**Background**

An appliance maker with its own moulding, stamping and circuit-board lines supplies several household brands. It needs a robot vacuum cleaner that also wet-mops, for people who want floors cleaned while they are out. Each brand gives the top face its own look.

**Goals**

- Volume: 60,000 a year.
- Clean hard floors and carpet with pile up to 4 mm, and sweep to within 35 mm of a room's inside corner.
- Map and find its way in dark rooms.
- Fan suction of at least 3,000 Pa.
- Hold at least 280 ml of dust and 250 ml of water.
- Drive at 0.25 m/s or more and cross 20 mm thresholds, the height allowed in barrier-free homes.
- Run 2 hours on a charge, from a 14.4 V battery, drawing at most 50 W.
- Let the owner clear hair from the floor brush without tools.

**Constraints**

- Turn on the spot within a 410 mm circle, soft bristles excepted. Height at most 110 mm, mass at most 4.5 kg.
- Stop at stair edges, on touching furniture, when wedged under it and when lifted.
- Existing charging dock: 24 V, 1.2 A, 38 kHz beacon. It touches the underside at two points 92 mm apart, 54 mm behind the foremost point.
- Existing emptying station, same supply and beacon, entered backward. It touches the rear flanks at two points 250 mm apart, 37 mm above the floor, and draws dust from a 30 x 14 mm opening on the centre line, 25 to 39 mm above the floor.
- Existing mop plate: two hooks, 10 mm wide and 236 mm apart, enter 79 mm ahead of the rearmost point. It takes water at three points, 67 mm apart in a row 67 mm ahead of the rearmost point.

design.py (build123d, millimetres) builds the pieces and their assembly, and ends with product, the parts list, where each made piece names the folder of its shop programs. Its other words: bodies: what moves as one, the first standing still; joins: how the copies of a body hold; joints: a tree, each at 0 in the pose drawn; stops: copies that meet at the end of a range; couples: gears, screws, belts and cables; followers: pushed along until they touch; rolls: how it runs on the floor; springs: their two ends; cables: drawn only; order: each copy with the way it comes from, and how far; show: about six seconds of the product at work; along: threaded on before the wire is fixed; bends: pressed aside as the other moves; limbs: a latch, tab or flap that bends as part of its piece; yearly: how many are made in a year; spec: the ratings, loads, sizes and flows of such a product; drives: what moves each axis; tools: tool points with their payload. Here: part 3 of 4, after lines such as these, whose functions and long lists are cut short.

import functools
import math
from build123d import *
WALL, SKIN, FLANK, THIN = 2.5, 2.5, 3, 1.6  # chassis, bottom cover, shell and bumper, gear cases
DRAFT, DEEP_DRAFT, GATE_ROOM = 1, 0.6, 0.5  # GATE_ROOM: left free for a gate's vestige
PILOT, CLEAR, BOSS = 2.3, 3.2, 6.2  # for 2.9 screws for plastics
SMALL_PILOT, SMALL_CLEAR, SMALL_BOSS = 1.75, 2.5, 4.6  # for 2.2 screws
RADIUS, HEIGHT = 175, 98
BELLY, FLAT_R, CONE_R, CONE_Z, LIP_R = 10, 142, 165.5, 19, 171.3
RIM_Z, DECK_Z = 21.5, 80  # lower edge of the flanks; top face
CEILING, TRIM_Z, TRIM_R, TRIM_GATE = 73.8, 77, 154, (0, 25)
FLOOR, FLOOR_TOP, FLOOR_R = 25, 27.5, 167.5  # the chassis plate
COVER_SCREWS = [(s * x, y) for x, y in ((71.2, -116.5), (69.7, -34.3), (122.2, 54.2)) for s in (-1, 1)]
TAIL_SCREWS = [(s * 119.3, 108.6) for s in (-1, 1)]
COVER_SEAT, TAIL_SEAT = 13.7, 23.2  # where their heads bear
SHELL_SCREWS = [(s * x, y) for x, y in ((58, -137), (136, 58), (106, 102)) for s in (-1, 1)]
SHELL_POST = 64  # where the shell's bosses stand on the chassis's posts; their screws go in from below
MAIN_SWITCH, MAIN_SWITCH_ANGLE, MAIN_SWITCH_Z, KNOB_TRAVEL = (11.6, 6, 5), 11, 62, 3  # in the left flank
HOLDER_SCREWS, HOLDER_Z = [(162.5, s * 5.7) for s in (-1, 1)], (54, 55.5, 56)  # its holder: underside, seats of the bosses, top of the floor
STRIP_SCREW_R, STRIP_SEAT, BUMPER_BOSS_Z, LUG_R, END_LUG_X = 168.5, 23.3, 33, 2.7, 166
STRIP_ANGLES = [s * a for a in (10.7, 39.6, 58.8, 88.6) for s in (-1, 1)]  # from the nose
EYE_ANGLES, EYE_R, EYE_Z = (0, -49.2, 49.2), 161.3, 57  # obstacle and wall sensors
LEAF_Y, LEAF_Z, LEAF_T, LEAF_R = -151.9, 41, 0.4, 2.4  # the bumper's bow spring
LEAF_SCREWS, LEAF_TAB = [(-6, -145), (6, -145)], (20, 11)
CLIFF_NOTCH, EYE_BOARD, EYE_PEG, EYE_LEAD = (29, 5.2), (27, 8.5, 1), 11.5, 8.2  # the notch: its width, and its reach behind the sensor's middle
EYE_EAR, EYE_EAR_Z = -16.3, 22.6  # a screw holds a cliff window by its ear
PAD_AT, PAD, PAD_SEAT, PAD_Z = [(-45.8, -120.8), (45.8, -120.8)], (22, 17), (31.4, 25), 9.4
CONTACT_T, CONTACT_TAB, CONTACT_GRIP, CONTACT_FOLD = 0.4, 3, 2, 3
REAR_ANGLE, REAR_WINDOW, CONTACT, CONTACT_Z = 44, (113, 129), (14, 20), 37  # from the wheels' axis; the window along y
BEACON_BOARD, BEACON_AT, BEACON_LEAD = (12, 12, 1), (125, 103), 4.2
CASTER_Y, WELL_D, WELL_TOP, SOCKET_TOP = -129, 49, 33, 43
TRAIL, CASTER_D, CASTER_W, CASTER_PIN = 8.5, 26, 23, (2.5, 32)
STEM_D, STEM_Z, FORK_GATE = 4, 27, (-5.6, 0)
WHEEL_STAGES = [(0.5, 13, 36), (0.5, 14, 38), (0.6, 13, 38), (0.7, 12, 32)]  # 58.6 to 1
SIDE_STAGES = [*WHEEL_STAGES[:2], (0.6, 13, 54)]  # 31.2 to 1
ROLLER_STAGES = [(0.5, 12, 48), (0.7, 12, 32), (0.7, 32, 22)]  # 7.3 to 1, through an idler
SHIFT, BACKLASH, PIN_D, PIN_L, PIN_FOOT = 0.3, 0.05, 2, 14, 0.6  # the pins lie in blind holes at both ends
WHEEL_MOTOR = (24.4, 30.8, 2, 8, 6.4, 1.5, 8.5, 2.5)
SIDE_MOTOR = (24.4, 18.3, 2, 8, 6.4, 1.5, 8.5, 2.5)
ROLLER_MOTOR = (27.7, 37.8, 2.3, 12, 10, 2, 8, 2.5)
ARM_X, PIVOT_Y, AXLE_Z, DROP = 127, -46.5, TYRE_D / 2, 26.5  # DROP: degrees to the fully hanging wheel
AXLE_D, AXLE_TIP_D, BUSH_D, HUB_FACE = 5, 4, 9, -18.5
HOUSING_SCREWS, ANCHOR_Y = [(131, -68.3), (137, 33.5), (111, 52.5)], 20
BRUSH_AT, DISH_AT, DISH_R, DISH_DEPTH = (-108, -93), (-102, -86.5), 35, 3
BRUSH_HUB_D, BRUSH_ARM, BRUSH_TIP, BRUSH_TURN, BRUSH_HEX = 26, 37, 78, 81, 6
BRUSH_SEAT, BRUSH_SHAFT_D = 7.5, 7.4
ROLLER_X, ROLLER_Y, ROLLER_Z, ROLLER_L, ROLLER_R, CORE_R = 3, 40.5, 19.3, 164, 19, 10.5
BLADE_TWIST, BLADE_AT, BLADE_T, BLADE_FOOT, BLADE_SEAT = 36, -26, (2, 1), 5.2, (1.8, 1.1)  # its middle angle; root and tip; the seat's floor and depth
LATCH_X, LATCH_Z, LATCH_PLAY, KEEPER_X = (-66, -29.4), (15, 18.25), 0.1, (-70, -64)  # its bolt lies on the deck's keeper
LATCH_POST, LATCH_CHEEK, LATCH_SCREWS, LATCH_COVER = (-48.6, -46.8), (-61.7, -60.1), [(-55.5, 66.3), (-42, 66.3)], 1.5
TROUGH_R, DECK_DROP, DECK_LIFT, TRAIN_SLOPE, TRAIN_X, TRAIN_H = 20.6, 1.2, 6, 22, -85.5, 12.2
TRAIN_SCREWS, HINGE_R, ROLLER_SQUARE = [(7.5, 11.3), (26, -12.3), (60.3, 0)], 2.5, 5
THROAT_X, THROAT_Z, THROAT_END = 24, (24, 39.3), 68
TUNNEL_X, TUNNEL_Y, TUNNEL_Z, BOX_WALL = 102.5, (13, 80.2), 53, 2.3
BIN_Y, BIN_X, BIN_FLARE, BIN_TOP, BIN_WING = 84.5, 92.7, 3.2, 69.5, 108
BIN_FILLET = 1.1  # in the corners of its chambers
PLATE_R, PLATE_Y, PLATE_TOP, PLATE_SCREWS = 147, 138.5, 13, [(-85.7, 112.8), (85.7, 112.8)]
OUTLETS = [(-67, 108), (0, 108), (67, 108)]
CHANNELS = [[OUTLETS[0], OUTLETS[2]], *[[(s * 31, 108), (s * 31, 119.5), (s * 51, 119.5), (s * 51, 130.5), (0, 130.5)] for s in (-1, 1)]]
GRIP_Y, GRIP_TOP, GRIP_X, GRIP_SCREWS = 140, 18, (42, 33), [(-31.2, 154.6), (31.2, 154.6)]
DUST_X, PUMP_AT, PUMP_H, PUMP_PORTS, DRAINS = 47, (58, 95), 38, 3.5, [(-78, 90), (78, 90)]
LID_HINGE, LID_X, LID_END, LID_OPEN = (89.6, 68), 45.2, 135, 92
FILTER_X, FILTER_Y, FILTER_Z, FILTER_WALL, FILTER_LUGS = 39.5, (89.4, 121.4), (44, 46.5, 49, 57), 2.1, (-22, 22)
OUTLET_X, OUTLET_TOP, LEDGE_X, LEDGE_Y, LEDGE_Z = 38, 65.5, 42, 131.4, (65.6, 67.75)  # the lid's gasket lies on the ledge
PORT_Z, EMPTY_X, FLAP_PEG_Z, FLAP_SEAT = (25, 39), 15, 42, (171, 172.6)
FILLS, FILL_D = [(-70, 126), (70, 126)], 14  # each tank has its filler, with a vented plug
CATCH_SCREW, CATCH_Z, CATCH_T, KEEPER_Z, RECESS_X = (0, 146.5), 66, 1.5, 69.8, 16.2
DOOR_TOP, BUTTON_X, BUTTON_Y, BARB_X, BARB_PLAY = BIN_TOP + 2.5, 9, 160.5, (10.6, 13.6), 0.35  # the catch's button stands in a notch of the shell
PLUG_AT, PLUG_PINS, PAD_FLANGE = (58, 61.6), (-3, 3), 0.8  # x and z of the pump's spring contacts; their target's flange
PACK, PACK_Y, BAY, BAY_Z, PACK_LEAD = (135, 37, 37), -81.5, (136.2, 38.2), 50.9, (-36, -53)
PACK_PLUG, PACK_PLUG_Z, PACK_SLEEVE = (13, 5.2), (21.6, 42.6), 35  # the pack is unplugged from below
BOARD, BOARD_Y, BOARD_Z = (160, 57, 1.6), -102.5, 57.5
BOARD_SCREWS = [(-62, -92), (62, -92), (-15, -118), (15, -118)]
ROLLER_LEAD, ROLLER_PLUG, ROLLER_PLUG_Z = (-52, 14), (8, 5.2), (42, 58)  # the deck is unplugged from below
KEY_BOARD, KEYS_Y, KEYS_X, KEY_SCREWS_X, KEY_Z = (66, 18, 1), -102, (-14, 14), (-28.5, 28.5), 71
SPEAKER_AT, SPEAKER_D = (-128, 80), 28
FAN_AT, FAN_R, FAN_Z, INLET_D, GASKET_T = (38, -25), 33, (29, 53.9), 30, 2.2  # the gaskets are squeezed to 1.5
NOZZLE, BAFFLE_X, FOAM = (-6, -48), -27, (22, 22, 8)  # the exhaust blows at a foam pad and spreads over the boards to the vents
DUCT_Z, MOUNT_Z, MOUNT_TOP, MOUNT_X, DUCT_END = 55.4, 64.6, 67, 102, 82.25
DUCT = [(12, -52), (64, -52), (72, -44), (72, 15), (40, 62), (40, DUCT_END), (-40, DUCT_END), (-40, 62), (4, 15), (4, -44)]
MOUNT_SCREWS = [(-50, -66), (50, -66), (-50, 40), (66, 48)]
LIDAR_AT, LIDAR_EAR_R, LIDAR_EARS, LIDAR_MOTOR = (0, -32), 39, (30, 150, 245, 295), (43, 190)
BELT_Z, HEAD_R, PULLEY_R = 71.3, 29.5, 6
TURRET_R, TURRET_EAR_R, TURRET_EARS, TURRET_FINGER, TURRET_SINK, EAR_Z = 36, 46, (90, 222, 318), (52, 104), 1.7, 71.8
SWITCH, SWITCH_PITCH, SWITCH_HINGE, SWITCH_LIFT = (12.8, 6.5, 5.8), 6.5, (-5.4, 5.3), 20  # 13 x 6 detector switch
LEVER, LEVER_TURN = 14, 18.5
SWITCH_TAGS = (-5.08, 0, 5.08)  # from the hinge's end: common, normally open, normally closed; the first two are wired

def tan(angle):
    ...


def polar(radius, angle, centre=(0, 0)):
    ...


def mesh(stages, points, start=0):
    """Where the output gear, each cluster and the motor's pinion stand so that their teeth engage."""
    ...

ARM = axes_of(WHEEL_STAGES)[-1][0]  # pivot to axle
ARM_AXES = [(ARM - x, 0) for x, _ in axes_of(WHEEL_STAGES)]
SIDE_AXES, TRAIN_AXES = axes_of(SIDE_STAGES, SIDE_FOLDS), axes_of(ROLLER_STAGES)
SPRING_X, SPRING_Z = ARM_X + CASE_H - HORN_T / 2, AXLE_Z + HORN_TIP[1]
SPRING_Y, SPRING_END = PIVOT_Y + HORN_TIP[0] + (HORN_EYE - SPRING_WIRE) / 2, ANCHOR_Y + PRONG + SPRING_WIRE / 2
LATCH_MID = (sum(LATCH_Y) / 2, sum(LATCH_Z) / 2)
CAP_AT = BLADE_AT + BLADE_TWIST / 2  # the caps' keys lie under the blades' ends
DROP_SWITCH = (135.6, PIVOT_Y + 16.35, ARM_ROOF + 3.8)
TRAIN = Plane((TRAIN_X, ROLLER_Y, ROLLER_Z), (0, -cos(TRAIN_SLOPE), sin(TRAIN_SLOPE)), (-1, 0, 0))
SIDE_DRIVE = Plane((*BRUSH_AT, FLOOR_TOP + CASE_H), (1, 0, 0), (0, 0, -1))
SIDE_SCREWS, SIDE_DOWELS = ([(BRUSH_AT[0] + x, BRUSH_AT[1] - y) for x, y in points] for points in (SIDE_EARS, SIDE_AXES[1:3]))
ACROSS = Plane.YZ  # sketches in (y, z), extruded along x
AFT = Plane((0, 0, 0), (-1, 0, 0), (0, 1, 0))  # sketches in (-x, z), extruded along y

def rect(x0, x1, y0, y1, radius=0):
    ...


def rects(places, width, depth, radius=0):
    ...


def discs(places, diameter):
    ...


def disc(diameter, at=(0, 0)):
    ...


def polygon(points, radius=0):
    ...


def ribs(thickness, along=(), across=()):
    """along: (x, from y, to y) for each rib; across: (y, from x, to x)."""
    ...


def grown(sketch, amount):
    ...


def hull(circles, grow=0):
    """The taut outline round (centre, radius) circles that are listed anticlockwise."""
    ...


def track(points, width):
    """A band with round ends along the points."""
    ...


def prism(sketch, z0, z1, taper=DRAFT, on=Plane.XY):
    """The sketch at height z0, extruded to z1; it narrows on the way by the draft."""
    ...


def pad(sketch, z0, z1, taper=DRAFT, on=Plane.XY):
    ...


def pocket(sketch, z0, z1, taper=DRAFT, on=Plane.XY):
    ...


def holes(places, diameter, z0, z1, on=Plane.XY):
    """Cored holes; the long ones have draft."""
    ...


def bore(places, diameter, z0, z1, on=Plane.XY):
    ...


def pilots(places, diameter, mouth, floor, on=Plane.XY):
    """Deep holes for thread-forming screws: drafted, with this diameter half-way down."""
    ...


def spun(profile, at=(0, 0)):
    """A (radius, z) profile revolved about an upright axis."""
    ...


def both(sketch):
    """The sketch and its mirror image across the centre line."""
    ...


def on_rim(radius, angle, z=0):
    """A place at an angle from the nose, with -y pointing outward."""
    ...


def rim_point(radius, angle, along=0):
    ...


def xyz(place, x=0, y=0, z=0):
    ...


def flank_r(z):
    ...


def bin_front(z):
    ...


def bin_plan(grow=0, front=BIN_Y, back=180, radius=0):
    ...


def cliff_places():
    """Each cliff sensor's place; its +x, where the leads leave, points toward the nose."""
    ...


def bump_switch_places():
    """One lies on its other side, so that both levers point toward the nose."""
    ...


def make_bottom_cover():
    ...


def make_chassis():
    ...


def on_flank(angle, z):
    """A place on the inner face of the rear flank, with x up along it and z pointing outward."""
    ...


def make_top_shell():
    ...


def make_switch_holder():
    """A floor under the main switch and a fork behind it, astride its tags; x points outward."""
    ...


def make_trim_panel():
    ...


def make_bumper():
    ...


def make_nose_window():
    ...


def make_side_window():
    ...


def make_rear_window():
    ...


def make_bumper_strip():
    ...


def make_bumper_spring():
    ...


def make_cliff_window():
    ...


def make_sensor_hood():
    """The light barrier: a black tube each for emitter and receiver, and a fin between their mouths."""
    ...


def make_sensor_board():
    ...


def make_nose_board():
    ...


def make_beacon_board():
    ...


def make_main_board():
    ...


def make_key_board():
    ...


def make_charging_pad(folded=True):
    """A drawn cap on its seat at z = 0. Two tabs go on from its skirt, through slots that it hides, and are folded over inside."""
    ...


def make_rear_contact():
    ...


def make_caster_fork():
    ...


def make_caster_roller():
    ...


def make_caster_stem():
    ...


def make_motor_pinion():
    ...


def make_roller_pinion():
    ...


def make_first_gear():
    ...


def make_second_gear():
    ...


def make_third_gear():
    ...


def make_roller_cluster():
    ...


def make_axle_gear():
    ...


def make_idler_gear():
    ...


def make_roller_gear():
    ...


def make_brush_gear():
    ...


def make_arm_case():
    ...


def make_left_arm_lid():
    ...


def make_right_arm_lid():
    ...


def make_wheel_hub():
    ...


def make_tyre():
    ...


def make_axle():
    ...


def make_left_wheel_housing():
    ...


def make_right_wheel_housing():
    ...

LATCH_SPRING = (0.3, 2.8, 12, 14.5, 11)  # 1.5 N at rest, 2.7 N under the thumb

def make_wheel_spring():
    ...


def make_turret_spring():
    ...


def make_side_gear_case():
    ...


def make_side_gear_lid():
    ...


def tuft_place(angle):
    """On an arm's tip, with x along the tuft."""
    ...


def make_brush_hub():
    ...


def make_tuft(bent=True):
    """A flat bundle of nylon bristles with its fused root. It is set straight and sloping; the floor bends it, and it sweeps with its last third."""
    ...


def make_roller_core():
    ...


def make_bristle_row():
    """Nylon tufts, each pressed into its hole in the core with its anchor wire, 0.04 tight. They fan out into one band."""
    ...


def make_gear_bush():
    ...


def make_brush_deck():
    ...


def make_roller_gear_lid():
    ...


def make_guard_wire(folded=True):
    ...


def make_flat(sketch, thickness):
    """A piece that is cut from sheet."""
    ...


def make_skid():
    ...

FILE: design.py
def make_bellows():
    """Stretched over the deck's throat; the container folds its lip back.

    Silicone of 30 Shore A, with two deep folds in its sides: about 0.4 N/mm against the throat's lift, 2 N at the roller for a carpet of 2 mm.
    """
    low, high, x, thick, face = THROAT_Z[0] - 1.8, THROAT_Z[1] + 1.8, THROAT_X + 1.8, 0.6, TUNNEL_Y[1] + 2.3
    grip, root, crest, neck = (-0.25, -0.25, -0.25), (0.2, 0, 0.6), (6, 0.9, 4.5), (0.4, 1.2, 4.6)  # how far it opens sideways, down and up
    rows = [(THROAT_END - 3.6, grip, 0), (69.4, grip, -1), (70.4, crest, -1), (72.4, crest, 1), (73.4, root, 1), (75.8, root, -1), (76.8, crest, -1), (78.4, crest, 1), (79.4, neck, 1),
            (face + 1, neck, -0.5), (face + 2.8, (1.6, 2.3, 5.8), -0.5)]  # y of the inside, and to which side of a fold's leg the outside lies
    with BuildPart() as bellows:
        for wall, mode in ((thick, Mode.ADD), (0, Mode.SUBTRACT)):
            sections = [AFT.offset(y + leg * wall) * rect(-x - side - wall, x + side + wall, low - down - wall, high + up + wall, 4.8 + 1.1 * side + wall).face() for y, (side, down, up), leg in rows]
            loft(sections, ruled=True, mode=mode)
            if wall:
                pad(rect(-33.5, 33.5, low - 3.4, 50.5, 4), face, face + 1, 0, AFT)  # like a grommet, it holds the chassis's wall between this flange and its last fold
        pocket(polygon([(bin_front(0) + 0.4, 0), (bin_front(60) + 0.4, 60), (90, 60), (90, 0)]), -40, 40, 0, ACROSS)
    return bellows.part


# ---------------------------------------------------------------- container for dust and water
def bin_envelope(inset=0):
    """The container's round back and the cone under it."""
    if inset:
        return spun([(0, PLATE_TOP + 2), (153.6, PLATE_TOP + 2), (RADIUS - 3.1, RIM_Z + 0.7), (RADIUS - 2.5, BIN_TOP + 1), (0, BIN_TOP + 1)])
    return spun([(0, BELLY + 0.5), (PLATE_R + 2, BELLY + 0.5), (RADIUS - 2.5, RIM_Z - 1.5), (RADIUS, RIM_Z + 0.6), (flank_r(BIN_TOP), BIN_TOP), (0, BIN_TOP)])


def plate_plan(grow=0):
    return bin_plan(grow - 2.4, BIN_Y + 2.3 - grow, PLATE_Y + grow) & disc(2 * (PLATE_R + grow))


def wings(z0, z1):
    band = spun([(flank_r(z) - inset, z) for inset, z in ((0, z0), (0, z1), (2.3, z1), (2.3, z0))])
    return band & prism(rect(-BIN_WING - 0.5, BIN_WING + 0.5, 100, 190), RIM_Z, 80, DEEP_DRAFT)


def flap_plan(half, grow=0):
    """A flap over a port of this half width, with the strip that it hangs from."""
    return rect(-half - 1.5 - grow, half + 1.5 + grow, PORT_Z[0] - 1.1 - grow, FLAP_PEG_Z + 1.6 + grow, 2 + grow)


def flap_pegs(half):
    return [(s * (half - 6), FLAP_PEG_Z) for s in (-1, 1)]


def bin_ports():
    """Openings along y: at the front, and at the back."""
    inlet, emptying = ([rect(-half, half, *PORT_Z, 3), discs(flap_pegs(half), 2.1)] for half in (THROAT_X, EMPTY_X))
    front = [*inlet, rect(-OUTLET_X, OUTLET_X, FILTER_Z[-1], OUTLET_TOP, 1.5), rects([(-PLUG_AT[0], PLUG_AT[1])], 14.1, 6.1)]
    front, back = (Sketch([face for sketch in group for face in sketch.faces()]) for group in (front, emptying))
    return prism(front, 78, BIN_Y + 2.6, 0, AFT), prism(back, 181, RADIUS - 5.5, 0, AFT) + prism(flap_plan(EMPTY_X, 0.4), 181, FLAP_SEAT[1], 0, AFT)


def pump_ports():
    return [(PUMP_AT[0] + s * PUMP_PORTS, PUMP_AT[1]) for s in (-1, 1)]


def make_container():
    pump_bay, hinge_bay = rect(DUST_X + 2, 67.5, BIN_Y + 1.4, 103.5), rect(-DUST_X - 2, -55, BIN_Y + 1.4, 94)
    tanks = bin_plan(-1.9, BIN_Y + 1.4) - rect(-DUST_X - 2, DUST_X + 2, 0, 200) - grown(pump_bay, 1.6) - grown(hinge_bay, 1.6)  # two of them, 290 ml together
    dust = rect(-DUST_X, DUST_X, BIN_Y + 1.4, 190)  # 320 ml
    with BuildPart() as bin_:
        add(prism(bin_plan(), BELLY, BIN_TOP, -DEEP_DRAFT) & bin_envelope())
        add(wings(RIM_Z + 0.6, BIN_TOP))
        seat_wall = prism(rect(-EMPTY_X - 3.5, EMPTY_X + 3.5, FLAP_SEAT[0], 180), FLAP_PEG_Z + 3.6, BELLY, -DEEP_DRAFT)  # behind the emptying flap
        inside = bin_envelope(1) - prism(rect(-55, 55, GRIP_Y - 2.5, 190), BELLY, GRIP_TOP + 2)
        for chamber in (dust, pump_bay, hinge_bay, tanks):
            for room in (prism(chamber, BIN_TOP + 0.01, BELLY, DEEP_DRAFT) & inside).solids():
                add(room.fillet(BIN_FILLET, [edge for edge in room.edges() if edge.center().Z < BIN_TOP]) - seat_wall, mode=Mode.SUBTRACT)
        add([prism(plate_plan(0.2), BELLY, PLATE_TOP), prism(rect(-53, 53, GRIP_Y - 0.5, 190), BELLY, GRIP_TOP)], mode=Mode.SUBTRACT)
        add([prism(discs(PLATE_SCREWS, SMALL_BOSS), PLATE_TOP + 8, PLATE_TOP + 1, -DRAFT), prism(discs(GRIP_SCREWS, SMALL_BOSS), GRIP_TOP + 8, GRIP_TOP + 1, -DRAFT)])
        add([pilots(PLATE_SCREWS, SMALL_PILOT, PLATE_TOP, PLATE_TOP + 6.6), pilots(GRIP_SCREWS, SMALL_PILOT, GRIP_TOP, GRIP_TOP + 6.6), holes(DRAINS, 3, PLATE_TOP - 1, PLATE_TOP + 3),
             holes(pump_ports(), 3.2, PLATE_TOP - 1, PLATE_TOP + 3), holes(pump_ports(), 4.6, PLATE_TOP + 0.7, PLATE_TOP + 3),  # the O-rings are squeezed by a fifth
             prism(disc(3.2, LID_HINGE) + rect(LID_HINGE[0] - 1.6, LID_HINGE[0] + 1.6, LID_HINGE[1], 75), -DUST_X - 3, DUST_X + 3, 0, ACROSS)], mode=Mode.SUBTRACT)
        add([*bin_ports(), prism(rect(-RECESS_X - 0.05, RECESS_X + 0.05, 165, 180), BIN_TOP + 1, BIN_TOP - 9.3)], mode=Mode.SUBTRACT)
    return bin_.part


def water_ways():
    """From both tanks to the pump, and from the pump to the dividing channels."""
    inlet, outlet = pump_ports()
    return [DRAINS, [(inlet[0], DRAINS[0][1]), inlet], [outlet, (76, 99), (76, 114), (51, 125)]]


def make_base_plate():
    # It is welded on along both sides of every channel; the ridges that melt are left out
    with BuildPart() as plate:
        pad(plate_plan(), PLATE_TOP, BELLY + 0.2)
        for channel in CHANNELS:
            pad(track(channel, 6.5), BELLY + 0.3, BELLY, 0)
        for channel in CHANNELS + water_ways():
            pocket(track(channel, 3), PLATE_TOP, PLATE_TOP - 1.5, 0)
        bore(OUTLETS, 1.4, BELLY - 1, PLATE_TOP)
        add([spun([(0, BELLY - 0.5), (2.1, BELLY - 0.5), (0.3, BELLY + 0.7), (0, BELLY + 0.7)], at) for at in OUTLETS], mode=Mode.SUBTRACT)
        bore(PLATE_SCREWS, 5, BELLY, PLATE_TOP - 1.1)
        bore(PLATE_SCREWS, SMALL_CLEAR, BELLY, PLATE_TOP)
    return plate.part


def make_grip():
    plan = polygon([(-GRIP_X[0], GRIP_Y), (GRIP_X[0], GRIP_Y), (GRIP_X[1] - 1, RADIUS), (1 - GRIP_X[1], RADIUS)]) & disc(2 * RADIUS - 3)
    pockets = [(19.5, 142.4, 155.2, 6), (25, 161.4, 169.4, 6)]  # half width, from, to, cells

    def slope(rise):
        return prism(polygon([(130, BELLY - 0.2 + rise), (180, 13.4 + rise), (180, 30), (130, 30)]), -60, 60, 0, ACROSS)

    with BuildPart() as grip:
        add(prism(plan, GRIP_TOP, 5) & slope(0))
        solid = [rect(-x - 1.5, x + 1.5, y0 - 3, y1 + 1.5 + 3 * (y0 > 160)) for x, y0, y1, _ in pockets] + [discs(GRIP_SCREWS, 8)]
        add(prism(grown(plan, -1.6) - solid, GRIP_TOP, 5) & slope(1.8), mode=Mode.SUBTRACT)
        for x, y0, y1, cells in pockets:
            pitch = (2 * x + 1) / cells
            pocket(rects([((k - (cells - 1) / 2) * pitch, (y0 + y1) / 2) for k in range(cells)], pitch - 1, y1 - y0, 0.6), BELLY, GRIP_TOP - 1.5)
        bore(GRIP_SCREWS, 5, BELLY, GRIP_TOP - 2)
        bore(GRIP_SCREWS, SMALL_CLEAR, BELLY, GRIP_TOP)
    return grip.part


def plug_plan(at=(0, 0), grow=0):
    return hull([(at, FILL_D / 2 + 2), ((at[0], at[1] - 13), 4)], grow)


def make_tank_cover():
    top, floor, front = BIN_TOP + 2, BIN_TOP - 7.5, LID_HINGE[0] - 3.62
    with BuildPart() as cover:
        pad(bin_plan(3.6, bin_front(BIN_TOP)) & disc(2 * RADIUS - 3), BIN_TOP, top, 0)  # its edges run on the chassis's walls
        add(wings(BIN_TOP, top))
        pad(bin_plan(-2, BIN_Y + 1.5, LID_END, BIN_FILLET) - bin_plan(-3.3, BIN_Y + 2.8) - rect(-70, 70, 0, 180), BIN_TOP, BIN_TOP - 1.5)  # tongues locate it for welding
        pad(rect(0.15 - DUST_X, DUST_X - 0.15, front + 0.05, LID_END + 1.8, BIN_FILLET), BIN_TOP, LEDGE_Z[0])  # the lid's frame
        pad(rect(-RECESS_X, RECESS_X, LID_END + 0.6, 180) & disc(2 * RADIUS - 1.3), BIN_TOP, floor - 1.8)
        pad(rect(-7, 7, LID_END + 0.8, CATCH_SCREW[1] - 2.1), floor - 1, floor - 6)
        pad(disc(BOSS, CATCH_SCREW), floor - 1, floor - 6)
        pocket(rect(1.8 - RECESS_X, RECESS_X - 1.8, LID_END + 2.2, 190), top + 0.1, floor)  # the catch's recess
        pad(disc(BOSS, CATCH_SCREW) + ribs(1.6, [(s * 9, CATCH_SCREW[1] - 3.6, CATCH_SCREW[1] + 3) for s in (-1, 1)], [(CATCH_SCREW[1] + 2.9, -9.8, 9.8)]), floor, CATCH_Z)
        pad(rect(-BUTTON_X, BUTTON_X, 171.6, 173.4), floor, CATCH_Z - 2.45)  # its stop
        pocket(rect(-5.5, 5.5, LID_END + 2.25, CATCH_SCREW[1] - 3.65), floor + 0.1, floor - 4.5)  # a well for the lid's latch
        add(pilots([CATCH_SCREW], PILOT, CATCH_Z, floor - 4.7), mode=Mode.SUBTRACT)
        pocket(rect(-LID_X - 0.4, LID_X + 0.4, front, LID_END + 0.4) + rect(-5.4, 5.4, LID_END, LID_END + 3), LEDGE_Z[1], top + 1, -DEEP_DRAFT)  # the open lid leans on this opening's front edge
        pocket(rect(-LEDGE_X, LEDGE_X, front, LEDGE_Y) + rect(-LID_X - 0.4, LID_X + 0.4, front, LID_HINGE[0] + 1.7), LEDGE_Z[0] - 1, LEDGE_Z[1], 0)
        pocket(rect(-DUST_X - 1, DUST_X + 1, LID_HINGE[0] - 1.6, LID_HINGE[0] + 1.7), LEDGE_Z[0] - 1, BIN_TOP, 0)  # for the lid's pins
        for at in FILLS:
            pad(plug_plan(at, 2), BIN_TOP, BIN_TOP - 1.5)
            pocket(plug_plan(at, 0.4), top, top - 1.5)  # the plug lies flush
        bore(FILLS, FILL_D, BIN_TOP - 2, top)
        pad(rects([(PUMP_AT[0] - 2, PUMP_AT[1] + 1)], 2.2, 6), BIN_TOP, PLATE_TOP + 2.1 + PUMP_H)  # holds the pump in its seals
    return cover.part


def lid_windows():
    """The outlet and the windows for the mesh's lugs: at the front, and at the back."""
    lugs = rects([(x, FILTER_Z[0] + 1.9) for x in FILTER_LUGS], 6.6, 1.4)
    front = Sketch([rect(-OUTLET_X, OUTLET_X, FILTER_Z[-1], OUTLET_TOP).face(), *lugs.faces()])
    return prism(front, 70, FILTER_Y[0] + 0.5, 0, AFT), prism(lugs, 150, FILTER_Y[1] - 0.5, 0, AFT)


def filter_plan(z=BIN_TOP):
    grow = (BIN_TOP - z) * tan(DEEP_DRAFT)
    return rect(-FILTER_X - grow, FILTER_X + grow, FILTER_Y[0] - grow, FILTER_Y[1] + grow)


def make_dust_lid():
    top, pin = BIN_TOP + 2, 1.45
    front = LID_HINGE[0] - top + LID_HINGE[1]
    with BuildPart() as lid:
        pad(rect(-LID_X, LID_X, front, LID_END), BIN_TOP, top, 0)
        pad(grown(filter_plan(), FILTER_WALL) - filter_plan(), BIN_TOP, FILTER_Z[0], DEEP_DRAFT)  # holds the filters
        pad(both(rect(OUTLET_X + 3.4, LID_X, front + 0.15, LID_HINGE[0] + pin + 0.05)), BIN_TOP, LID_HINGE[1], 0)  # lugs shut the corners ahead of the gasket
        pocket(rect(front - 1, LID_HINGE[0], LID_HINGE[1], top + 1) - disc(2 * (top - LID_HINGE[1]), LID_HINGE), -DUST_X, DUST_X, 0, ACROSS)  # the front edge is round about the hinge
        pad(rects([(s * 20, sum(FILTER_Y) / 2 + 1.4) for s in (-1, 1)], 1.4, FILTER_Y[1] - FILTER_Y[0] - 2), BIN_TOP, FILTER_Z[-1], DEEP_DRAFT)
        for s in (-1, 1):
            pad(disc(2 * pin, LID_HINGE), s * (FILTER_X + 1), s * (DUST_X + 2.6), 0, ACROSS)
        pad(rect(-5, 5, LID_END - 0.1, LID_END + 2.2), top, LID_HINGE[1], 0)  # keeper for the latch
        pocket(rect(-6, 6, LID_END + 0.8, LID_END + 3), KEEPER_Z, top + 1, 0)
        add(lid_windows(), mode=Mode.SUBTRACT)
    return lid.part


def make_lid_gasket():
    return make_flat(rect(-LID_X - 0.1, LID_X + 0.1, LID_HINGE[0] + 1.9, LID_END - 0.2, 0.5) - rect(-LEDGE_X - 0.1, LEDGE_X + 0.1, 80, LEDGE_Y + 0.1, 0.5), 2.5)


def make_outlet_gasket():
    high = (OUTLET_TOP - FILTER_Z[-1]) / 2
    return make_flat(rect(-OUTLET_X - 3.2, OUTLET_X + 3.2, -high - 3.2, high + 3.2, 1) - rect(-OUTLET_X, OUTLET_X, -high, high, 1), 2)


def make_hepa_filter():
    (low, high), x = FILTER_Z[2:], FILTER_X - 2
    with BuildPart() as cartridge:
        pad(filter_plan(low), low, high, DEEP_DRAFT)  # its frame with the foam band that seals it, as squeezed
        pocket(rect(-x, x, FILTER_Y[0] + 2, FILTER_Y[1] - 2), low, high, 0)
        ridge = [((x + 0.5) * (k / 18 - 1), low + 0.3 + 6.5 * (k % 2)) for k in range(37)]
        pad(polygon(ridge + [(u, z + 0.9) for u, z in ridge[::-1]]), FILTER_Y[0] + 1, FILTER_Y[1] - 1, 0, AFT)
    return cartridge.part


def make_filter_foam():
    return make_flat(rect(-FILTER_X - 0.2, FILTER_X + 0.2, FILTER_Y[0] - 0.2, FILTER_Y[1] + 0.2, 1), FILTER_Z[2] - FILTER_Z[1])


def make_filter_mesh():
    (low, high), (front, back) = FILTER_Z[:2], FILTER_Y
    with BuildPart() as mesh_:
        pad(grown(filter_plan(low), -0.1), low, high, DEEP_DRAFT)
        lugs = polygon([(front - 0.8, low + 1.25), (back + 0.8, low + 1.25), (back + 0.8, low + 1.6), (back, high), (front, high), (front - 0.8, low + 1.6)])
        for x in FILTER_LUGS:
            pad(lugs, x - 3, x + 3, 0, ACROSS)
        pocket(rects([(x, (front + back) / 2) for x in (-25.6, 0, 25.6)], 23.4, back - front - 4, 2), low, high - 0.3, 0)
    return mesh_.part


def make_flap(half, thick, grip):
    """A rubber flap that shuts on the face z = 0 round a port; two barbed pegs pass through a wall of the thickness grip."""
    with BuildPart() as flap:
        pad(flap_plan(half), 0, thick, 0)
        pocket(rect(-50, 50, PORT_Z[1] - 1, PORT_Z[1] + 1), 0.5, thick, 0)  # hinge
        add([spun([(0, 0), (1.05, 0), (1.05, -grip), (1.6, -grip), (1.6, -grip - 0.3), (0.6, -grip - 1.6), (0, -grip - 1.6)], at) for at in flap_pegs(half)])
    return flap.part


def make_inlet_flap():
    """Suction opens it; it keeps the dust in when the container is carried."""
    return make_flap(THROAT_X, 1, 2.05)


def make_emptying_flap():
    """The robot's suction shuts it, and the station's opens it."""
    return make_flap(EMPTY_X, 1.6, FLAP_SEAT[1] - FLAP_SEAT[0] + 0.1)


def make_fill_plug():
    r = FILL_D / 2 + 0.25
    with BuildPart() as plug:
        pad(plug_plan(), 0, 1.4, 0)  # flange and pull tab
        add(spun([(r - 1.6, 0), (r - 1.5, -4.4), (r - 0.6, -4.4), (r + 0.3, -2.9), (r, -2.1), (r, 0)]))  # its bead snaps in under the cover
        bore([(0, 0)], 1, -1, 2)  # vent
    return plug.part


def make_container_catch():
    """At the back a thumb button between two barbs that hook behind the shell; at the front a U-spring that latches the dust lid."""
    top, y, foot, tip, crown = CATCH_Z + CATCH_T, LID_END + 2.45, BIN_TOP - 11.5, CEILING - 0.4, DECK_Z - 0.6
    hook = math.sqrt((flank_r(DOOR_TOP) - FLANK) ** 2 - BARB_X[1] ** 2) - BARB_PLAY

    def button(inset):
        side = [(150, CATCH_Z - 1), (180, CATCH_Z - 1), (180, crown - 8.5 - 1.4 * inset), (171 - 0.4 * inset, crown - inset), (150, crown - inset)]
        return prism(rect(inset - BUTTON_X, BUTTON_X - inset, BUTTON_Y + inset, RADIUS - 1 - inset, 2 - inset), CATCH_Z, DECK_Z) & prism(polygon(side), -12, 12, 0, ACROSS)

    with BuildPart() as catch:
        pad(rect(-10, 10, y + 3.2, CATCH_SCREW[1] + 3.6) + rect(-7, 7, y + 4, BUTTON_Y + 1) + rect(-BARB_X[1], BARB_X[1], BUTTON_Y + 0.4, hook), CATCH_Z, top, 0)
        add(button(0))
        add(button(1.6), mode=Mode.SUBTRACT)
        pad(rects([(0, BUTTON_Y + k) for k in (2.6, 5.2, 7.8)], 12, 1.2), crown, crown + 0.5)  # ribs for the thumb
        # A barb's face leans forward along the arc on which it dips, so that it springs up freely behind the shell
        barb = polygon([(BUTTON_Y + 0.4, top), (hook - 1.5, tip), (hook - 0.45, tip), (hook - 0.04, DOOR_TOP), (hook, top)])
        add(prism(barb, -15, 15, 0, ACROSS) & prism(both(rect(*BARB_X, 150, 180)), top, DECK_Z))
        latch = [(y + 0.15, foot), (y + 4.4, foot), (y + 4.5, CATCH_Z + 0.5), (y + 3.2, CATCH_Z + 0.5), (y + 3.1, foot + 1.3), (y + 1.45, foot + 1.3), (y + 1.3, BIN_TOP + 2.1),
                 (y + 0.1, BIN_TOP + 2.1), (y - 1.25, KEEPER_Z + 0.4), (y - 1.25, KEEPER_Z), (y, KEEPER_Z)]
        pad(polygon(latch), -5, 5, 0, ACROSS)
        bore([CATCH_SCREW], CLEAR, CATCH_Z - 1, CATCH_Z + 2)
    return catch.part


# ---------------------------------------------------------------- suction duct, lidar mount and turret
def make_duct():
    with BuildPart() as duct:
        pad(polygon(DUCT), MOUNT_Z, DUCT_Z, DEEP_DRAFT)
        pocket(grown(polygon(DUCT), -1.8) + rect(-38.2, 38.2, 70, 90), MOUNT_Z, DUCT_Z + 1.7, DEEP_DRAFT)
        pad(rect(-0.8, 0.8, 56, DUCT_END - 3), DUCT_Z + 1, MOUNT_Z, DEEP_DRAFT)
        bore([FAN_AT], INLET_D, DUCT_Z - 1, DUCT_Z + 3)
    return duct.part


def lidar_point(radius, angle):
    return polar(radius, angle, LIDAR_AT)


def turret_switch_place():
    """The switch stands in the mount with its lever's tip under the turret's finger."""
    return Pos(*lidar_point(*TURRET_FINGER), EAR_Z - 10.3) * Rot(90, 0, 0) * Pos(-7.2, 0, -SWITCH[2] / 2)


def make_lidar_mount():
    ears = [lidar_point(LIDAR_EAR_R, a) for a in LIDAR_EARS]
    switch = (turret_switch_place() * Pos(0, 0, SWITCH[2] / 2)).position
    half = [(56, -73), (74, -58), (MOUNT_X, -58), (MOUNT_X, 77), (80, 77), (74, DUCT_END)]  # it also roofs the harness
    with BuildPart() as mount:
        pad(polygon([*half, *[(-x, y) for x, y in half[::-1]]], 2), MOUNT_Z, MOUNT_TOP, 0)
        pad(grown(polygon(DUCT), -1.9) - grown(polygon(DUCT), -3.3) - rect(-80, 80, 70, 90), MOUNT_Z, MOUNT_Z - 1.2)  # tongue in the duct
        pad(discs(ears, SMALL_BOSS), MOUNT_Z, MOUNT_Z - 4.5)
        pad(discs([lidar_point(TURRET_EAR_R, a) for a in TURRET_EARS], 3.9), MOUNT_TOP, CEILING - 0.2)  # the turret's guide pins
        pad(discs([lidar_point(TURRET_EAR_R + 5.8, a) for a in TURRET_EARS], 3), MOUNT_TOP, EAR_Z - TURRET_SINK)  # and its stops
        pad(rects([(switch.X, switch.Y)], SWITCH[0] + 3.2, SWITCH[2] + 3.2), MOUNT_Z, switch.Z - 2.7)
        pocket(rects([(switch.X, switch.Y)], SWITCH[0] + 0.1, SWITCH[2] + 0.1), switch.Z - 1.5, MOUNT_TOP, -DEEP_DRAFT)  # the switch stands on two ledges
        pocket(rects([(switch.X, switch.Y)], SWITCH[0] + 1, SWITCH[2] + 2), MOUNT_TOP, MOUNT_TOP - 0.6, 0)  # room for the shell's fingers
        pocket(rects([(switch.X, switch.Y)], SWITCH[0] - 0.4, 2.6), switch.Z - 4, MOUNT_TOP, 0)
        bore(ears, SMALL_PILOT, MOUNT_TOP, MOUNT_Z - 3.4)
        bore([lidar_point(*LIDAR_MOTOR)], 26, MOUNT_Z - 1, MOUNT_TOP + 1)
        bore([lidar_point(20, 215)], 12, MOUNT_Z - 1, MOUNT_TOP + 1)  # the lidar's plug
        bore(MOUNT_SCREWS, CLEAR, MOUNT_Z - 1, MOUNT_TOP + 1)
        bore([(PLUG_AT[0] + s * 4.5, DUCT_END - 4) for s in (-1, 1)], 2, MOUNT_Z - 1, MOUNT_TOP + 1)
    return mount.part


def make_turret():
    r, ring = TURRET_R, DECK_Z + 2
    with BuildPart() as turret:
        with BuildSketch(Plane.XZ) as cap:
            Polygon((0, HEIGHT - 2), (r - 3, HEIGHT - 2), (r - 2, HEIGHT - 3), (r - 1.9, 90), (r, 90), (r - 0.15, HEIGHT), (0, HEIGHT), align=None)
            fillet(cap.vertices().group_by(Axis.Y)[-1].sort_by(Axis.X)[-1], 2.6)
        revolve(axis=Axis.Z)
        add(spun([(r + 0.4, 75), (r + 3, 75), (r + 2.9, ring - 1), (r + 2, ring), (r + 0.3, ring)]))
        for angle in range(45, 360, 90):  # pillars, between which the laser looks out
            pillar = prism(polygon([(r + 0.35, ring - 1), (r + 2.4, ring - 1), (r - 0.1, 92), (r - 1.9, 92), (r - 1.9, 90)]), -3, 3, 0, Plane.XZ)
            add(Rot(0, 0, angle) * (pillar & prism(rect(20, 50, -2, 2), ring - 1, 95)))
        for reach, angle in (*((TURRET_EAR_R + 4, a) for a in TURRET_EARS), TURRET_FINGER):
            pad(Rot(0, 0, angle) * (hull([((r, 0), 4.2), ((reach, 0), 4.2)]) - disc(2 * r + 3)), EAR_Z, CEILING, 0)
            pad(Rot(0, 0, angle) * (rect(r - 1, r + 5, -4.3, 4.3) & disc(2 * r + 6.1) - disc(2 * r + 0.9)), 75.5, EAR_Z)
        bore([polar(TURRET_EAR_R, a) for a in TURRET_EARS], 4.1, EAR_Z - 1, CEILING + 1)
    return turret.part


def make_fan_gasket():
    return make_flat(disc(INLET_D + 16) - disc(INLET_D + 2), GASKET_T)


def make_duct_gasket():
    return make_flat(rect(-40.8, 40.8, -6.7, 6.7, 1) - rect(-37.5, 37.5, -3.45, 3.45, 1), 2.5)


def make_exhaust_foam():
    return make_flat(rects([(0, 0)], *FOAM[:2], 1), FOAM[2])


def make_battery_pad():
    return make_flat(rects([(0, 0)], 100, 18, 2), 2)


# ---------------------------------------------------------------- bought parts
@functools.cache
def make_screw(d, length):
    """Pan head with a cross recess; the 2.5 is a machine screw, the others form their thread."""
    head, high = {1.7: (1.6, 1.41), 2.2: (2.1, 1.83), 2.5: (2.5, 2.1), 2.9: (2.75, 2.41)}[d]
    point = [(0.95, -length), (d / 2, 0.3 - length)] if d == 2.5 else [(d / 10, -length), (d / 2, 0.8 * d - length)]
    with BuildPart() as screw:
        add(spun([(0, -length), *point, (d / 2, 0), (head, 0), (head, high * 0.55), (head * 0.62, high), (0, high)]))
        pocket(rects([(0, 0)], d, d / 4) + rects([(0, 0)], d / 4, d), high, high * 0.4, 0)
    return screw.part


def make_pin(d, length):
    return spun([(0, 0), (d / 2 - 0.2, 0), (d / 2, 0.2), (d / 2, length - 0.2), (d / 2 - 0.2, length), (0, length)])


def make_bush(length):
    bore_r, r = AXLE_D / 2 + 0.02, BUSH_D / 2
    return spun([(bore_r, 0), (r - 0.3, 0), (r, 0.3), (r, length - 0.3), (r - 0.3, length), (bore_r, length)])


def make_o_ring():
    return spun(disc(1, (2, 0)))


def make_lead_plug(size, span, wall):
    """Plug and socket, mated. The socket snaps into a wall between these heights: a flange above it, and two sprung ears below."""
    (length, width), (under, over) = size, wall
    with BuildPart() as plug:
        pad(rects([(0, 0)], length, width, 0.5), *span, 0)
        pad(rects([(0, 0)], length, width + 2.4, 0.5), over, over + 1.2, 0)
        for s in (-1, 1):
            ear = s * (width / 2 - 0.6)
            pocket(rect(-2.4, 2.4, ear, ear - s * 0.7) + both(rect(1.8, 2.4, ear, s * width)), under - 3, over, 0)
            pocket(rect(-2.4, 2.4, ear, s * width), under - 3, under - 2.4, 0)
            pad(polygon([(ear, under - 2.4), (ear + s * 0.6, under - 2.4), (ear + s * 1.1, under - 0.6), (ear + s * 1.1, under - 0.2), (ear, under - 0.2)]), -1.8, 1.8, 0, ACROSS)
    return plug.part


def make_clip():
    return make_flat(disc(7) - disc(3.2) - polygon([(0, -1.35), (4, -1.6), (4, 1.6), (0, 1.35)]), 0.6)


def make_motor(motor, encoder=False):
    d, length, shaft, _, boss, high, screws, thread = motor
    with BuildPart() as can:
        pad(disc(d), 0, 3 - length, 0)
        fillet(can.faces().sort_by(Axis.Z)[-1].edges(), 0.9)
        pad(disc(d - 1), 3 - length, -length, 0)
        pad(disc(boss), 0, high, 0)
        pad(disc(boss), -length, -length - 1.5, 0)
        pad(rects([(0, s * d / 3) for s in (-1, 1)], 2, 0.4), -length, -length - 4, 0)  # terminals
        if encoder:
            pad(disc(d - 1) - disc(boss + 1), -length - 1.6, -length - 2.8, 0)  # board with the Hall sensor
            pad(rect(7.6, 9.2, -2, 2), -length - 2.8, -length - 6.5, 0)
        pocket(disc(shaft + 0.04), high, -length - 2, 0)
        pocket(discs([(0, s * screws) for s in (-1, 1)], thread), 0, -4, 0)
    return can.part


def make_motor_shaft(motor, encoder=False):
    with BuildPart() as shaft:
        pad(disc(motor[2]), motor[3], -motor[1] - (6.5 if encoder else 1.4), 0)
        if encoder:
            pad(disc(14), -motor[1] - 3.6, -motor[1] - 6.5, 0)  # eight-pole magnet
    return shaft.part

def make_switch():
    length, high, thick = SWITCH
    with BuildPart() as case:
        pad(rect(-length / 2, length / 2, -1.5, high - 1.5), 0, thick, 0)
        pad(rects([(x, -3.2) for x in SWITCH_TAGS], 0.5, 3.6), thick / 2 - 0.6, thick / 2 + 0.6, 0)
        bore([(s * SWITCH_PITCH / 2, 0) for s in (-1, 1)], 2, 0, thick)
        pocket(disc(1.3, SWITCH_HINGE), thick / 2 - 1.7, thick / 2 + 1.7, 0)
    return case.part


def make_switch_lever():
    with BuildPart() as lever:
        pad(Location((*SWITCH_HINGE, 0), SWITCH_LIFT) * (disc(1.2) + rect(0, LEVER, -0.15, 0.15)), SWITCH[2] / 2 - 1.6, SWITCH[2] / 2 + 1.6, 0)
    return lever.part


def make_main_switch():
    length, width, deep = MAIN_SWITCH
    with BuildPart() as case:
        pad(rects([(0, 0)], length, width), -0.03, -deep, 0)
        pad(rects([(x, 0) for x in (-3, 0, 3)], 0.5, 1.4), -deep, -deep - 3.5, 0)
        pocket(rects([(0, 0)], 3.04 + KNOB_TRAVEL, 3.1), 0, -2, 0)
    return case.part


def make_main_switch_knob():
    """It stands at the upper end, which is on."""
    with BuildPart() as knob:
        pad(rects([(KNOB_TRAVEL / 2, 0)], 3, 3), -1.98, FLANK + 0.2, 0)
    return knob.part


def make_speaker():
    r = SPEAKER_D / 2
    return spun([(0, 1), (r - 2.8, 0.6), (r - 2, 0), (r, 0), (r, 2), (11, 3.1), (6.75, 3.1), (6.75, 5), (0, 5)])


def make_battery():
    """Eight 18650 cells, two by two by two, and their protection board in a shrink sleeve."""
    length, width, high = PACK
    with BuildPart() as pack:
        pad(discs([(s * width / 4, high / 2 + t * high / 4) for s in (-1, 1) for t in (-1, 1)], width / 2 - 0.02) + rects([(0, high / 2)], width - 3, high - 3, 7.5), -length / 2, length / 2, 0, ACROSS)
        pad(rect(-width / 4, width / 4, 0, high), -length / 2, length / 2, 0, ACROSS)
    return pack.part


def make_fan_housing():
    high, mouth, y = FAN_Z[1] - FAN_Z[0], NOZZLE[0] - FAN_AT[0], NOZZLE[1] - FAN_AT[1]
    with BuildPart() as volute:
        add(spun([(0, 0), (FAN_R - 3, 0), (FAN_R, 3), (FAN_R, high - 6), (FAN_R - 4, high - 2.5), (24, high - 2), (23, high), (0, high)]))
        pad(rect(mouth, 0, y - 9.7, y + 9.7), 2, 18, 0)
        add(spun([(1.55, 6), (1.55, 1.5), (0, 1.5), (0, high), (INLET_D / 2, high), (INLET_D / 2, high - 3.5), (FAN_R - 5, high - 4.5), (FAN_R - 1.5, high - 7), (FAN_R - 1.5, 6)]), mode=Mode.SUBTRACT)
        pocket(rect(mouth, -8, y - 4, y + 8.2) + rect(mouth, -20, y - 8.2, y), 6.5, 16.5, 0)
    return volute.part


def make_fan_impeller():
    with BuildPart() as impeller:
        add(spun([(0, 1.6), (1.5, 1.6), (1.5, 6.6), (26, 6.6), (26, 7.8), (11, 9), (7, 15), (0, 16.5)]))
        pad(Sketch([(Rot(0, 0, a) * polygon([(9, 0), (17, 4), (23, 11.5), (22.2, 12), (16.4, 4.8), (8.7, 0.9)])).face() for a in range(0, 360, 40)]), 7.5, 18.5, 0)
    return impeller.part


def make_lidar_base():
    motor = polar(*LIDAR_MOTOR)
    with BuildPart() as base:
        pad(hull([((0, 0), 31.5), (motor, 13.5)]), MOUNT_TOP, MOUNT_TOP + 2, 0)
        for angle in LIDAR_EARS:
            pad(hull([(polar(28, angle), 4.5), (polar(LIDAR_EAR_R, angle), 3.4)]), MOUNT_TOP, MOUNT_TOP + 2, 0)
        pad(disc(24.4, motor), MOUNT_TOP, MOUNT_TOP - 12.3, 0)
        pad(disc(25), MOUNT_TOP, MOUNT_TOP + 9, 0)  # bearing and rotary transformer
        pad(rects([polar(20, 215)], 8, 4.5), MOUNT_TOP, MOUNT_TOP - 5, 0)  # plug
        pocket(disc(2.06, motor), MOUNT_TOP + 3, MOUNT_TOP - 8, 0)
        bore([polar(LIDAR_EAR_R, a) for a in LIDAR_EARS], SMALL_CLEAR, MOUNT_TOP - 1, MOUNT_TOP + 3)
    return base.part


def grooved(radius):
    """The rim of a pulley for 2 mm round belt, from below to above."""
    return [(radius + 0.6, BELT_Z - 2), (radius + 0.6, BELT_Z - 1.2), (radius - 1, BELT_Z - 1.05), (radius - 1, BELT_Z + 1.05), (radius + 0.6, BELT_Z + 1.2), (radius + 0.6, BELT_Z + 1.9)]


def make_lidar_head():
    with BuildPart() as head:
        add(spun([(12.55, MOUNT_TOP + 9.05), (12.55, BELT_Z - 2), *grooved(HEAD_R), (31, 75), (31, 91.5), (29.5, 93.5), (0, 93.5), (0, MOUNT_TOP + 9.05)]))
        pocket(disc(6, (-12, 85.5)), -24, -40, 0, AFT)  # laser
        pocket(rect(2, 17, 82, 89, 3), -22, -40, 0, AFT)  # lens
    return head.part


def make_lidar_pulley():
    return spun([(0, MOUNT_TOP - 7.9), (1, MOUNT_TOP - 7.9), (1, BELT_Z - 2), *grooved(PULLEY_R), (0, BELT_Z + 1.9)])


def make_lidar_belt():
    path = Pos(0, 0, BELT_Z) * hull([((0, 0), HEAD_R), (polar(*LIDAR_MOTOR), PULLEY_R)]).wire()
    with BuildPart() as belt:
        with BuildSketch(Plane(path @ 0, z_dir=path % 0)):
            Circle(1)
        sweep(path=path)
    return belt.part


def make_pump():
    with BuildPart() as pump:
        pad(rects([(0, 0)], 15, 14, 2), 0, 19, 0)
        pad(disc(15) & rects([(0, 0)], 16, 12), 19, PUMP_H, 0)
        ports = [(s * PUMP_PORTS, 0) for s in (-1, 1)]
        pad(discs(ports, 3), 0, -2, 0)
        bore(ports, 1.8, -2, 6)
    return pump.part


def make_spring_plug():
    with BuildPart() as plug:
        pad(rect(-7, 7, -8, 0), -3, 3, 0)
        pad(discs([(s * 4.5, -4) for s in (-1, 1)], 1.9), 3, 5, 0)
        pad(discs([(x, 0) for x in PLUG_PINS], 1.5), 0, bin_front(PLUG_AT[1]) - PAD_FLANGE - DUCT_END, 0, AFT)  # the pins, pushed in by half of their 2 mm
    return plug.part


def make_pad_block():
    with BuildPart() as block:
        pad(rects([(0, 0)], 14, 6), 0, 2.4, 0)
        pad(rects([(0, 0)], 17, 7), 0, -PAD_FLANGE, 0)
    return block.part


# ---------------------------------------------------------------- places
def upright(points, z):
    return [Pos(x, y, z) for x, y in points]


def inverted(points, z):
    return [Pos(x, y, z) * Rot(180, 0, 0) for x, y in points]


def motor_screws(motor, at):
    return upright([(at[0], at[1] + s * motor[6]) for s in (-1, 1)], THIN)


def axis_of(place, z=1):
    return [round(b - a, 4) for a, b in zip(xyz(place), xyz(place, z=z))]


ARMS = [Plane((s * ARM_X, PIVOT_Y, AXLE_Z), (0, 1, 0), (s, 0, 0)).location for s in (1, -1)]  # left, right
ARM_GEARS, SIDE_GEARS, TRAIN_GEARS = mesh(WHEEL_STAGES, ARM_AXES), mesh(SIDE_STAGES, SIDE_AXES, -BRUSH_TURN), mesh(ROLLER_STAGES, TRAIN_AXES, -90 - TRAIN_SLOPE - CAP_AT)
SIDE, ROLL = SIDE_DRIVE.location, TRAIN.location
ROLLER = Plane((ROLLER_X, ROLLER_Y, ROLLER_Z), (0, 0, -1), (1, 0, 0)).location  # its x points at the floor
ROLLER_ENDS = [ROLLER * Rot(0, 0, CAP_AT) * Rot(180 * (s < 0), 0, 0) * Pos(0, 0, ROLLER_L / 2) for s in (-1, 1)]
BEARING_CAP = Pos(91.7, ROLLER_Y, ROLLER_Z) * ACROSS.location
BRUSH = Pos(*BRUSH_AT) * Rot(0, 0, BRUSH_TURN)
CASTER = Pos(0, CASTER_Y)
CASTER_AXLE = CASTER * Pos(0, TRAIL, CASTER_D / 2) * ACROSS.location
LIDAR = Pos(*LIDAR_AT)
CLIFF_BOARDS = [place * Pos(0, 0, FLOOR) * Rot(180, 0, 0) for place in cliff_places()]
EYES = [on_rim(EYE_R, angle, EYE_Z) * Rot(90, 0, 0) * Rot(0, 0, 180 * (angle > 0)) for angle in EYE_ANGLES]  # nose, right, left
BEACONS = [Pos(s * BEACON_AT[0], BEACON_AT[1], EYE_Z) * AFT.location for s in (1, -1)]
REAR_CONTACTS = [on_flank(angle, CONTACT_Z) * Pos(0, 0, CONTACT_GRIP) * Rot(180, 0, 0) for angle in (REAR_ANGLE, 180 - REAR_ANGLE)]
POWER_SWITCH, SWITCH_HOLDER = on_flank(MAIN_SWITCH_ANGLE, MAIN_SWITCH_Z), Rot(0, 0, MAIN_SWITCH_ANGLE)
LATCH_SPRING_ENDS = [[LATCH_POST[0] - length, *LATCH_MID] for length in (LATCH_SPRING[4], 0)]
SWITCHES = [*bump_switch_places(), Pos(DROP_SWITCH) * Pos(0, 0, SWITCH[2]) * Rot(180, 0, 0), Pos(-DROP_SWITCH[0], *DROP_SWITCH[1:]) * Rot(0, 0, 180), turret_switch_place()]
SWITCH_SCREWS = [Pos(xyz(place, -SWITCH_PITCH / 2, 0, SWITCH[2] / 2)) * Pos(0, 0, SWITCH[2] / 2) for place in SWITCHES[:4]]
INLET = Pos(0, BIN_Y + 1.4, BIN_TOP) * Rot(DEEP_DRAFT, 0, 0) * Pos(0, 0, -BIN_TOP) * AFT.location  # the inner face of the container's front
OUTLET = Pos(0, FILTER_Y[0] - FILTER_WALL, BIN_TOP) * Rot(90 + DEEP_DRAFT, 0, 0) * Pos(0, (FILTER_Z[-1] + OUTLET_TOP) / 2 - BIN_TOP)
SCREW_PLACES = {
    "shell": inverted(SHELL_SCREWS, SHELL_POST - 2), "cover": inverted(COVER_SCREWS, COVER_SEAT) + inverted(TAIL_SCREWS, TAIL_SEAT),
    "housing": upright([(s * x, y) for s in (1, -1) for x, y in HOUSING_SCREWS], FLOOR_TOP + 2), "side": upright(SIDE_SCREWS, FLOOR_TOP + THIN + 1.9),
    "mount": upright(MOUNT_SCREWS, MOUNT_TOP), "brush": inverted([BRUSH_AT], BRUSH_SEAT - 1.4), "catch": upright([CATCH_SCREW], CATCH_Z + CATCH_T)}
SMALL_SCREW_PLACES = {
    "strip": inverted([rim_point(STRIP_SCREW_R, a) for a in STRIP_ANGLES], STRIP_SEAT), "plate": inverted(PLATE_SCREWS, PLATE_TOP - 1.1),
    "grip": inverted(GRIP_SCREWS, GRIP_TOP - 2), "train": [ROLL * p for p in upright(TRAIN_SCREWS, TRAIN_H + 1.8)],
    "lidar": upright([lidar_point(LIDAR_EAR_R, a) for a in LIDAR_EARS], MOUNT_TOP + 2), "board": upright(BOARD_SCREWS, BOARD_Z + BOARD[2]),
    "leaf": upright(LEAF_SCREWS, LEAF_Z + LEAF_T), "keys": inverted([(x, KEYS_Y) for x in KEY_SCREWS_X], KEY_Z - KEY_BOARD[2]),
    "cliff": inverted([xyz(place, EYE_EAR)[:2] for place in cliff_places()], EYE_EAR_Z),
    "holder": [SWITCH_HOLDER * place for place in inverted(HOLDER_SCREWS, HOLDER_Z[0])], "latch": upright(LATCH_SCREWS, LATCH_Z[1] + LATCH_COVER)}

if __name__ == "__main__":
    first, second, third, pinion, axle_gear = make_first_gear(), make_second_gear(), make_third_gear(), make_motor_pinion(), make_axle_gear()
    arm_case, tyre, axle, wheel_spring = make_arm_case(), make_tyre(), make_axle(), make_wheel_spring()
    wheel_motor, wheel_shaft, pin = make_motor(WHEEL_MOTOR, True), make_motor_shaft(WHEEL_MOTOR, True), make_pin(PIN_D, PIN_L)
    bristles, tuft, wire, skid = make_bristle_row(), make_tuft(), make_guard_wire(), make_skid()
    cliff_window, sensor_board, side_window, charging_pad, rear_contact = make_cliff_window(), make_sensor_board(), make_side_window(), make_charging_pad(), make_rear_contact()
    switch, lever, turret_spring, fan_gasket = make_switch(), make_switch_lever(), make_turret_spring(), make_fan_gasket()
    sensor_hood, beacon_board, rear_window, fill_plug = make_sensor_hood(), make_beacon_board(), make_rear_window(), make_fill_plug()
    assembly = Compound(children=[
        Location() * make_chassis(),  # Chassis-1
        Location() * make_bottom_cover(),  # Bottom cover-1
        Location() * make_top_shell(),  # Top shell-1
        Location() * make_trim_panel(),  # Trim panel-1
        Location() * make_bumper(),  # Bumper-1
        Location() * make_bumper_strip(),  # Bumper strip-1
        Location() * make_nose_window(),  # Nose window-1
        *[Pos(0, 0, EYE_Z) * Rot(0, turn, EYE_ANGLES[2]) * Pos(0, 0, -EYE_Z) * side_window for turn in (0, 180)],  # Side window
        *[Pos(0, 0, EYE_Z) * Rot(0, turn, 90 + REAR_ANGLE) * Pos(0, 0, -EYE_Z) * rear_window for turn in (0, 180)],  # Rear window
        Pos(0, LEAF_Y, LEAF_Z) * make_bumper_spring(),  # Bumper spring-1
        *[place * cliff_window for place in cliff_places()],  # Cliff window
        *[place * sensor_board for place in CLIFF_BOARDS + EYES[1:]],  # Sensor board
        EYES[0] * make_nose_board(),  # Nose board-1
        *[place * Pos(0, 0, EYE_BOARD[2]) * sensor_hood for place in CLIFF_BOARDS + EYES[1:] + EYES[:1]],  # Sensor hood
        *[place * beacon_board for place in BEACONS],  # Beacon board
        *[place * rear_contact for place in REAR_CONTACTS],  # Rear contact
        POWER_SWITCH * make_main_switch(),  # Main switch-1
        POWER_SWITCH * make_main_switch_knob(),  # Main switch knob-1
        SWITCH_HOLDER * make_switch_holder(),  # Switch holder-1
        *[place * charging_pad for place in upright(PAD_AT, PAD_Z)],  # Charging pad
        *[place * switch for place in SWITCHES],  # Switch
        *[place * lever for place in SWITCHES],  # Switch lever
        Pos(*SPEAKER_AT, FLOOR_TOP) * make_speaker(),  # Speaker-1
        Pos(0, PACK_Y, BELLY + SKIN) * make_battery(),  # Battery-1
        Pos(*PACK_LEAD) * make_lead_plug(PACK_PLUG, PACK_PLUG_Z, (FLOOR, PACK_SLEEVE)),  # Battery plug-1
        Pos(*ROLLER_LEAD) * make_lead_plug(ROLLER_PLUG, ROLLER_PLUG_Z, (TUNNEL_Z, TUNNEL_Z + BOX_WALL)),  # Roller plug-1
        Pos(0, PACK_Y, BAY_Z - 2) * make_battery_pad(),  # Battery pad-1
        Pos(0, BOARD_Y, BOARD_Z) * make_main_board(),  # Main board-1
        Pos(0, KEYS_Y, KEY_Z) * Rot(180, 0, 0) * make_key_board(),  # Key board-1
        *[Pos(x, KEYS_Y, KEY_Z) * make_flat(disc(11), TRIM_Z - KEY_Z) for x in KEYS_X],  # Key foam
        CASTER * make_caster_fork(),  # Caster fork-1
        CASTER * Pos(0, 0, STEM_Z) * make_caster_stem(),  # Caster stem-1
        CASTER * Pos(0, 0, SOCKET_TOP + 0.17) * make_clip(),  # Caster clip-1
        CASTER_AXLE * make_caster_roller(),  # Caster roller-1
        CASTER_AXLE * Pos(0, 0, -CASTER_PIN[1] / 2) * make_pin(*CASTER_PIN),  # Caster pin-1
        Location() * make_left_wheel_housing(),  # Left wheel housing-1
        Location() * make_right_wheel_housing(),  # Right wheel housing-1
        *[arm * arm_case for arm in ARMS],  # Arm case
        ARMS[0] * make_left_arm_lid(),  # Left arm lid-1
        ARMS[1] * make_right_arm_lid(),  # Right arm lid-1
        *[arm * wheel_motor for arm in ARMS],  # Wheel motor
        *[arm * wheel_shaft for arm in ARMS],  # Wheel motor shaft
        *[place * pinion for place in [arm * ARM_GEARS[4] for arm in ARMS] + [SIDE * SIDE_GEARS[3]]],  # Motor pinion
        *[place * first for place in [arm * ARM_GEARS[3] for arm in ARMS] + [SIDE * SIDE_GEARS[2]]],  # First gear
        *[place * second for place in [arm * ARM_GEARS[2] for arm in ARMS] + [SIDE * SIDE_GEARS[1]]],  # Second gear
        *[arm * ARM_GEARS[1] * third for arm in ARMS],  # Third gear
        *[arm * ARM_GEARS[0] * axle_gear for arm in ARMS],  # Axle gear
        *[arm * place * pin for arm in ARMS for place in upright(ARM_AXES[1:4], PIN_FOOT)],  # Gear pin
        *[SIDE * place * pin for place in upright(SIDE_AXES[1:3], PIN_FOOT)],  # Gear pin
        *[ROLL * place * pin for place in upright(TRAIN_AXES[1:3], PIN_FOOT)],  # Gear pin
        *[arm * Pos(ARM, 0, -9) * make_bush(8) for arm in ARMS],  # Axle bush
        *[arm * Pos(ARM, 0) * axle for arm in ARMS],  # Axle
        *[arm * Pos(ARM, 0) * make_wheel_hub() for arm in ARMS],  # Wheel hub
        *[arm * Pos(ARM, 0) * tyre for arm in ARMS],  # Tyre
        *[Pos(s * SPRING_X, SPRING_Y, SPRING_Z) * Rot(-90, 0, 0) * wheel_spring for s in (1, -1)],  # Wheel spring
        SIDE * make_side_gear_case(),  # Side gear case-1
        SIDE * make_side_gear_lid(),  # Side gear lid-1
        SIDE * Pos(*SIDE_AXES[-1]) * make_motor(SIDE_MOTOR),  # Side motor-1
        SIDE * Pos(*SIDE_AXES[-1]) * make_motor_shaft(SIDE_MOTOR),  # Side motor shaft-1
        SIDE * SIDE_GEARS[0] * make_brush_gear(),  # Brush gear-1
        BRUSH * make_brush_hub(),  # Brush hub-1
        *[BRUSH * tuft_place(angle) * tuft for angle in (0, 120, 240)],  # Tuft
        Location() * make_brush_deck(),  # Brush deck-1
        ROLL * make_roller_gear_lid(),  # Roller gear lid-1
        ROLL * Pos(*TRAIN_AXES[-1]) * make_motor(ROLLER_MOTOR),  # Roller motor-1
        ROLL * Pos(*TRAIN_AXES[-1]) * make_motor_shaft(ROLLER_MOTOR),  # Roller motor shaft-1
        ROLL * TRAIN_GEARS[3] * make_roller_pinion(),  # Roller pinion-1
        ROLL * TRAIN_GEARS[2] * make_roller_cluster(),  # Roller cluster-1
        ROLL * TRAIN_GEARS[1] * make_idler_gear(),  # Idler gear-1
        ROLL * make_gear_bush(),  # Gear bush-1
        ROLL * TRAIN_GEARS[0] * make_roller_gear(),  # Roller gear-1
        ROLLER * Rot(0, 0, BLADE_AT) * make_roller_core(),  # Roller core-1
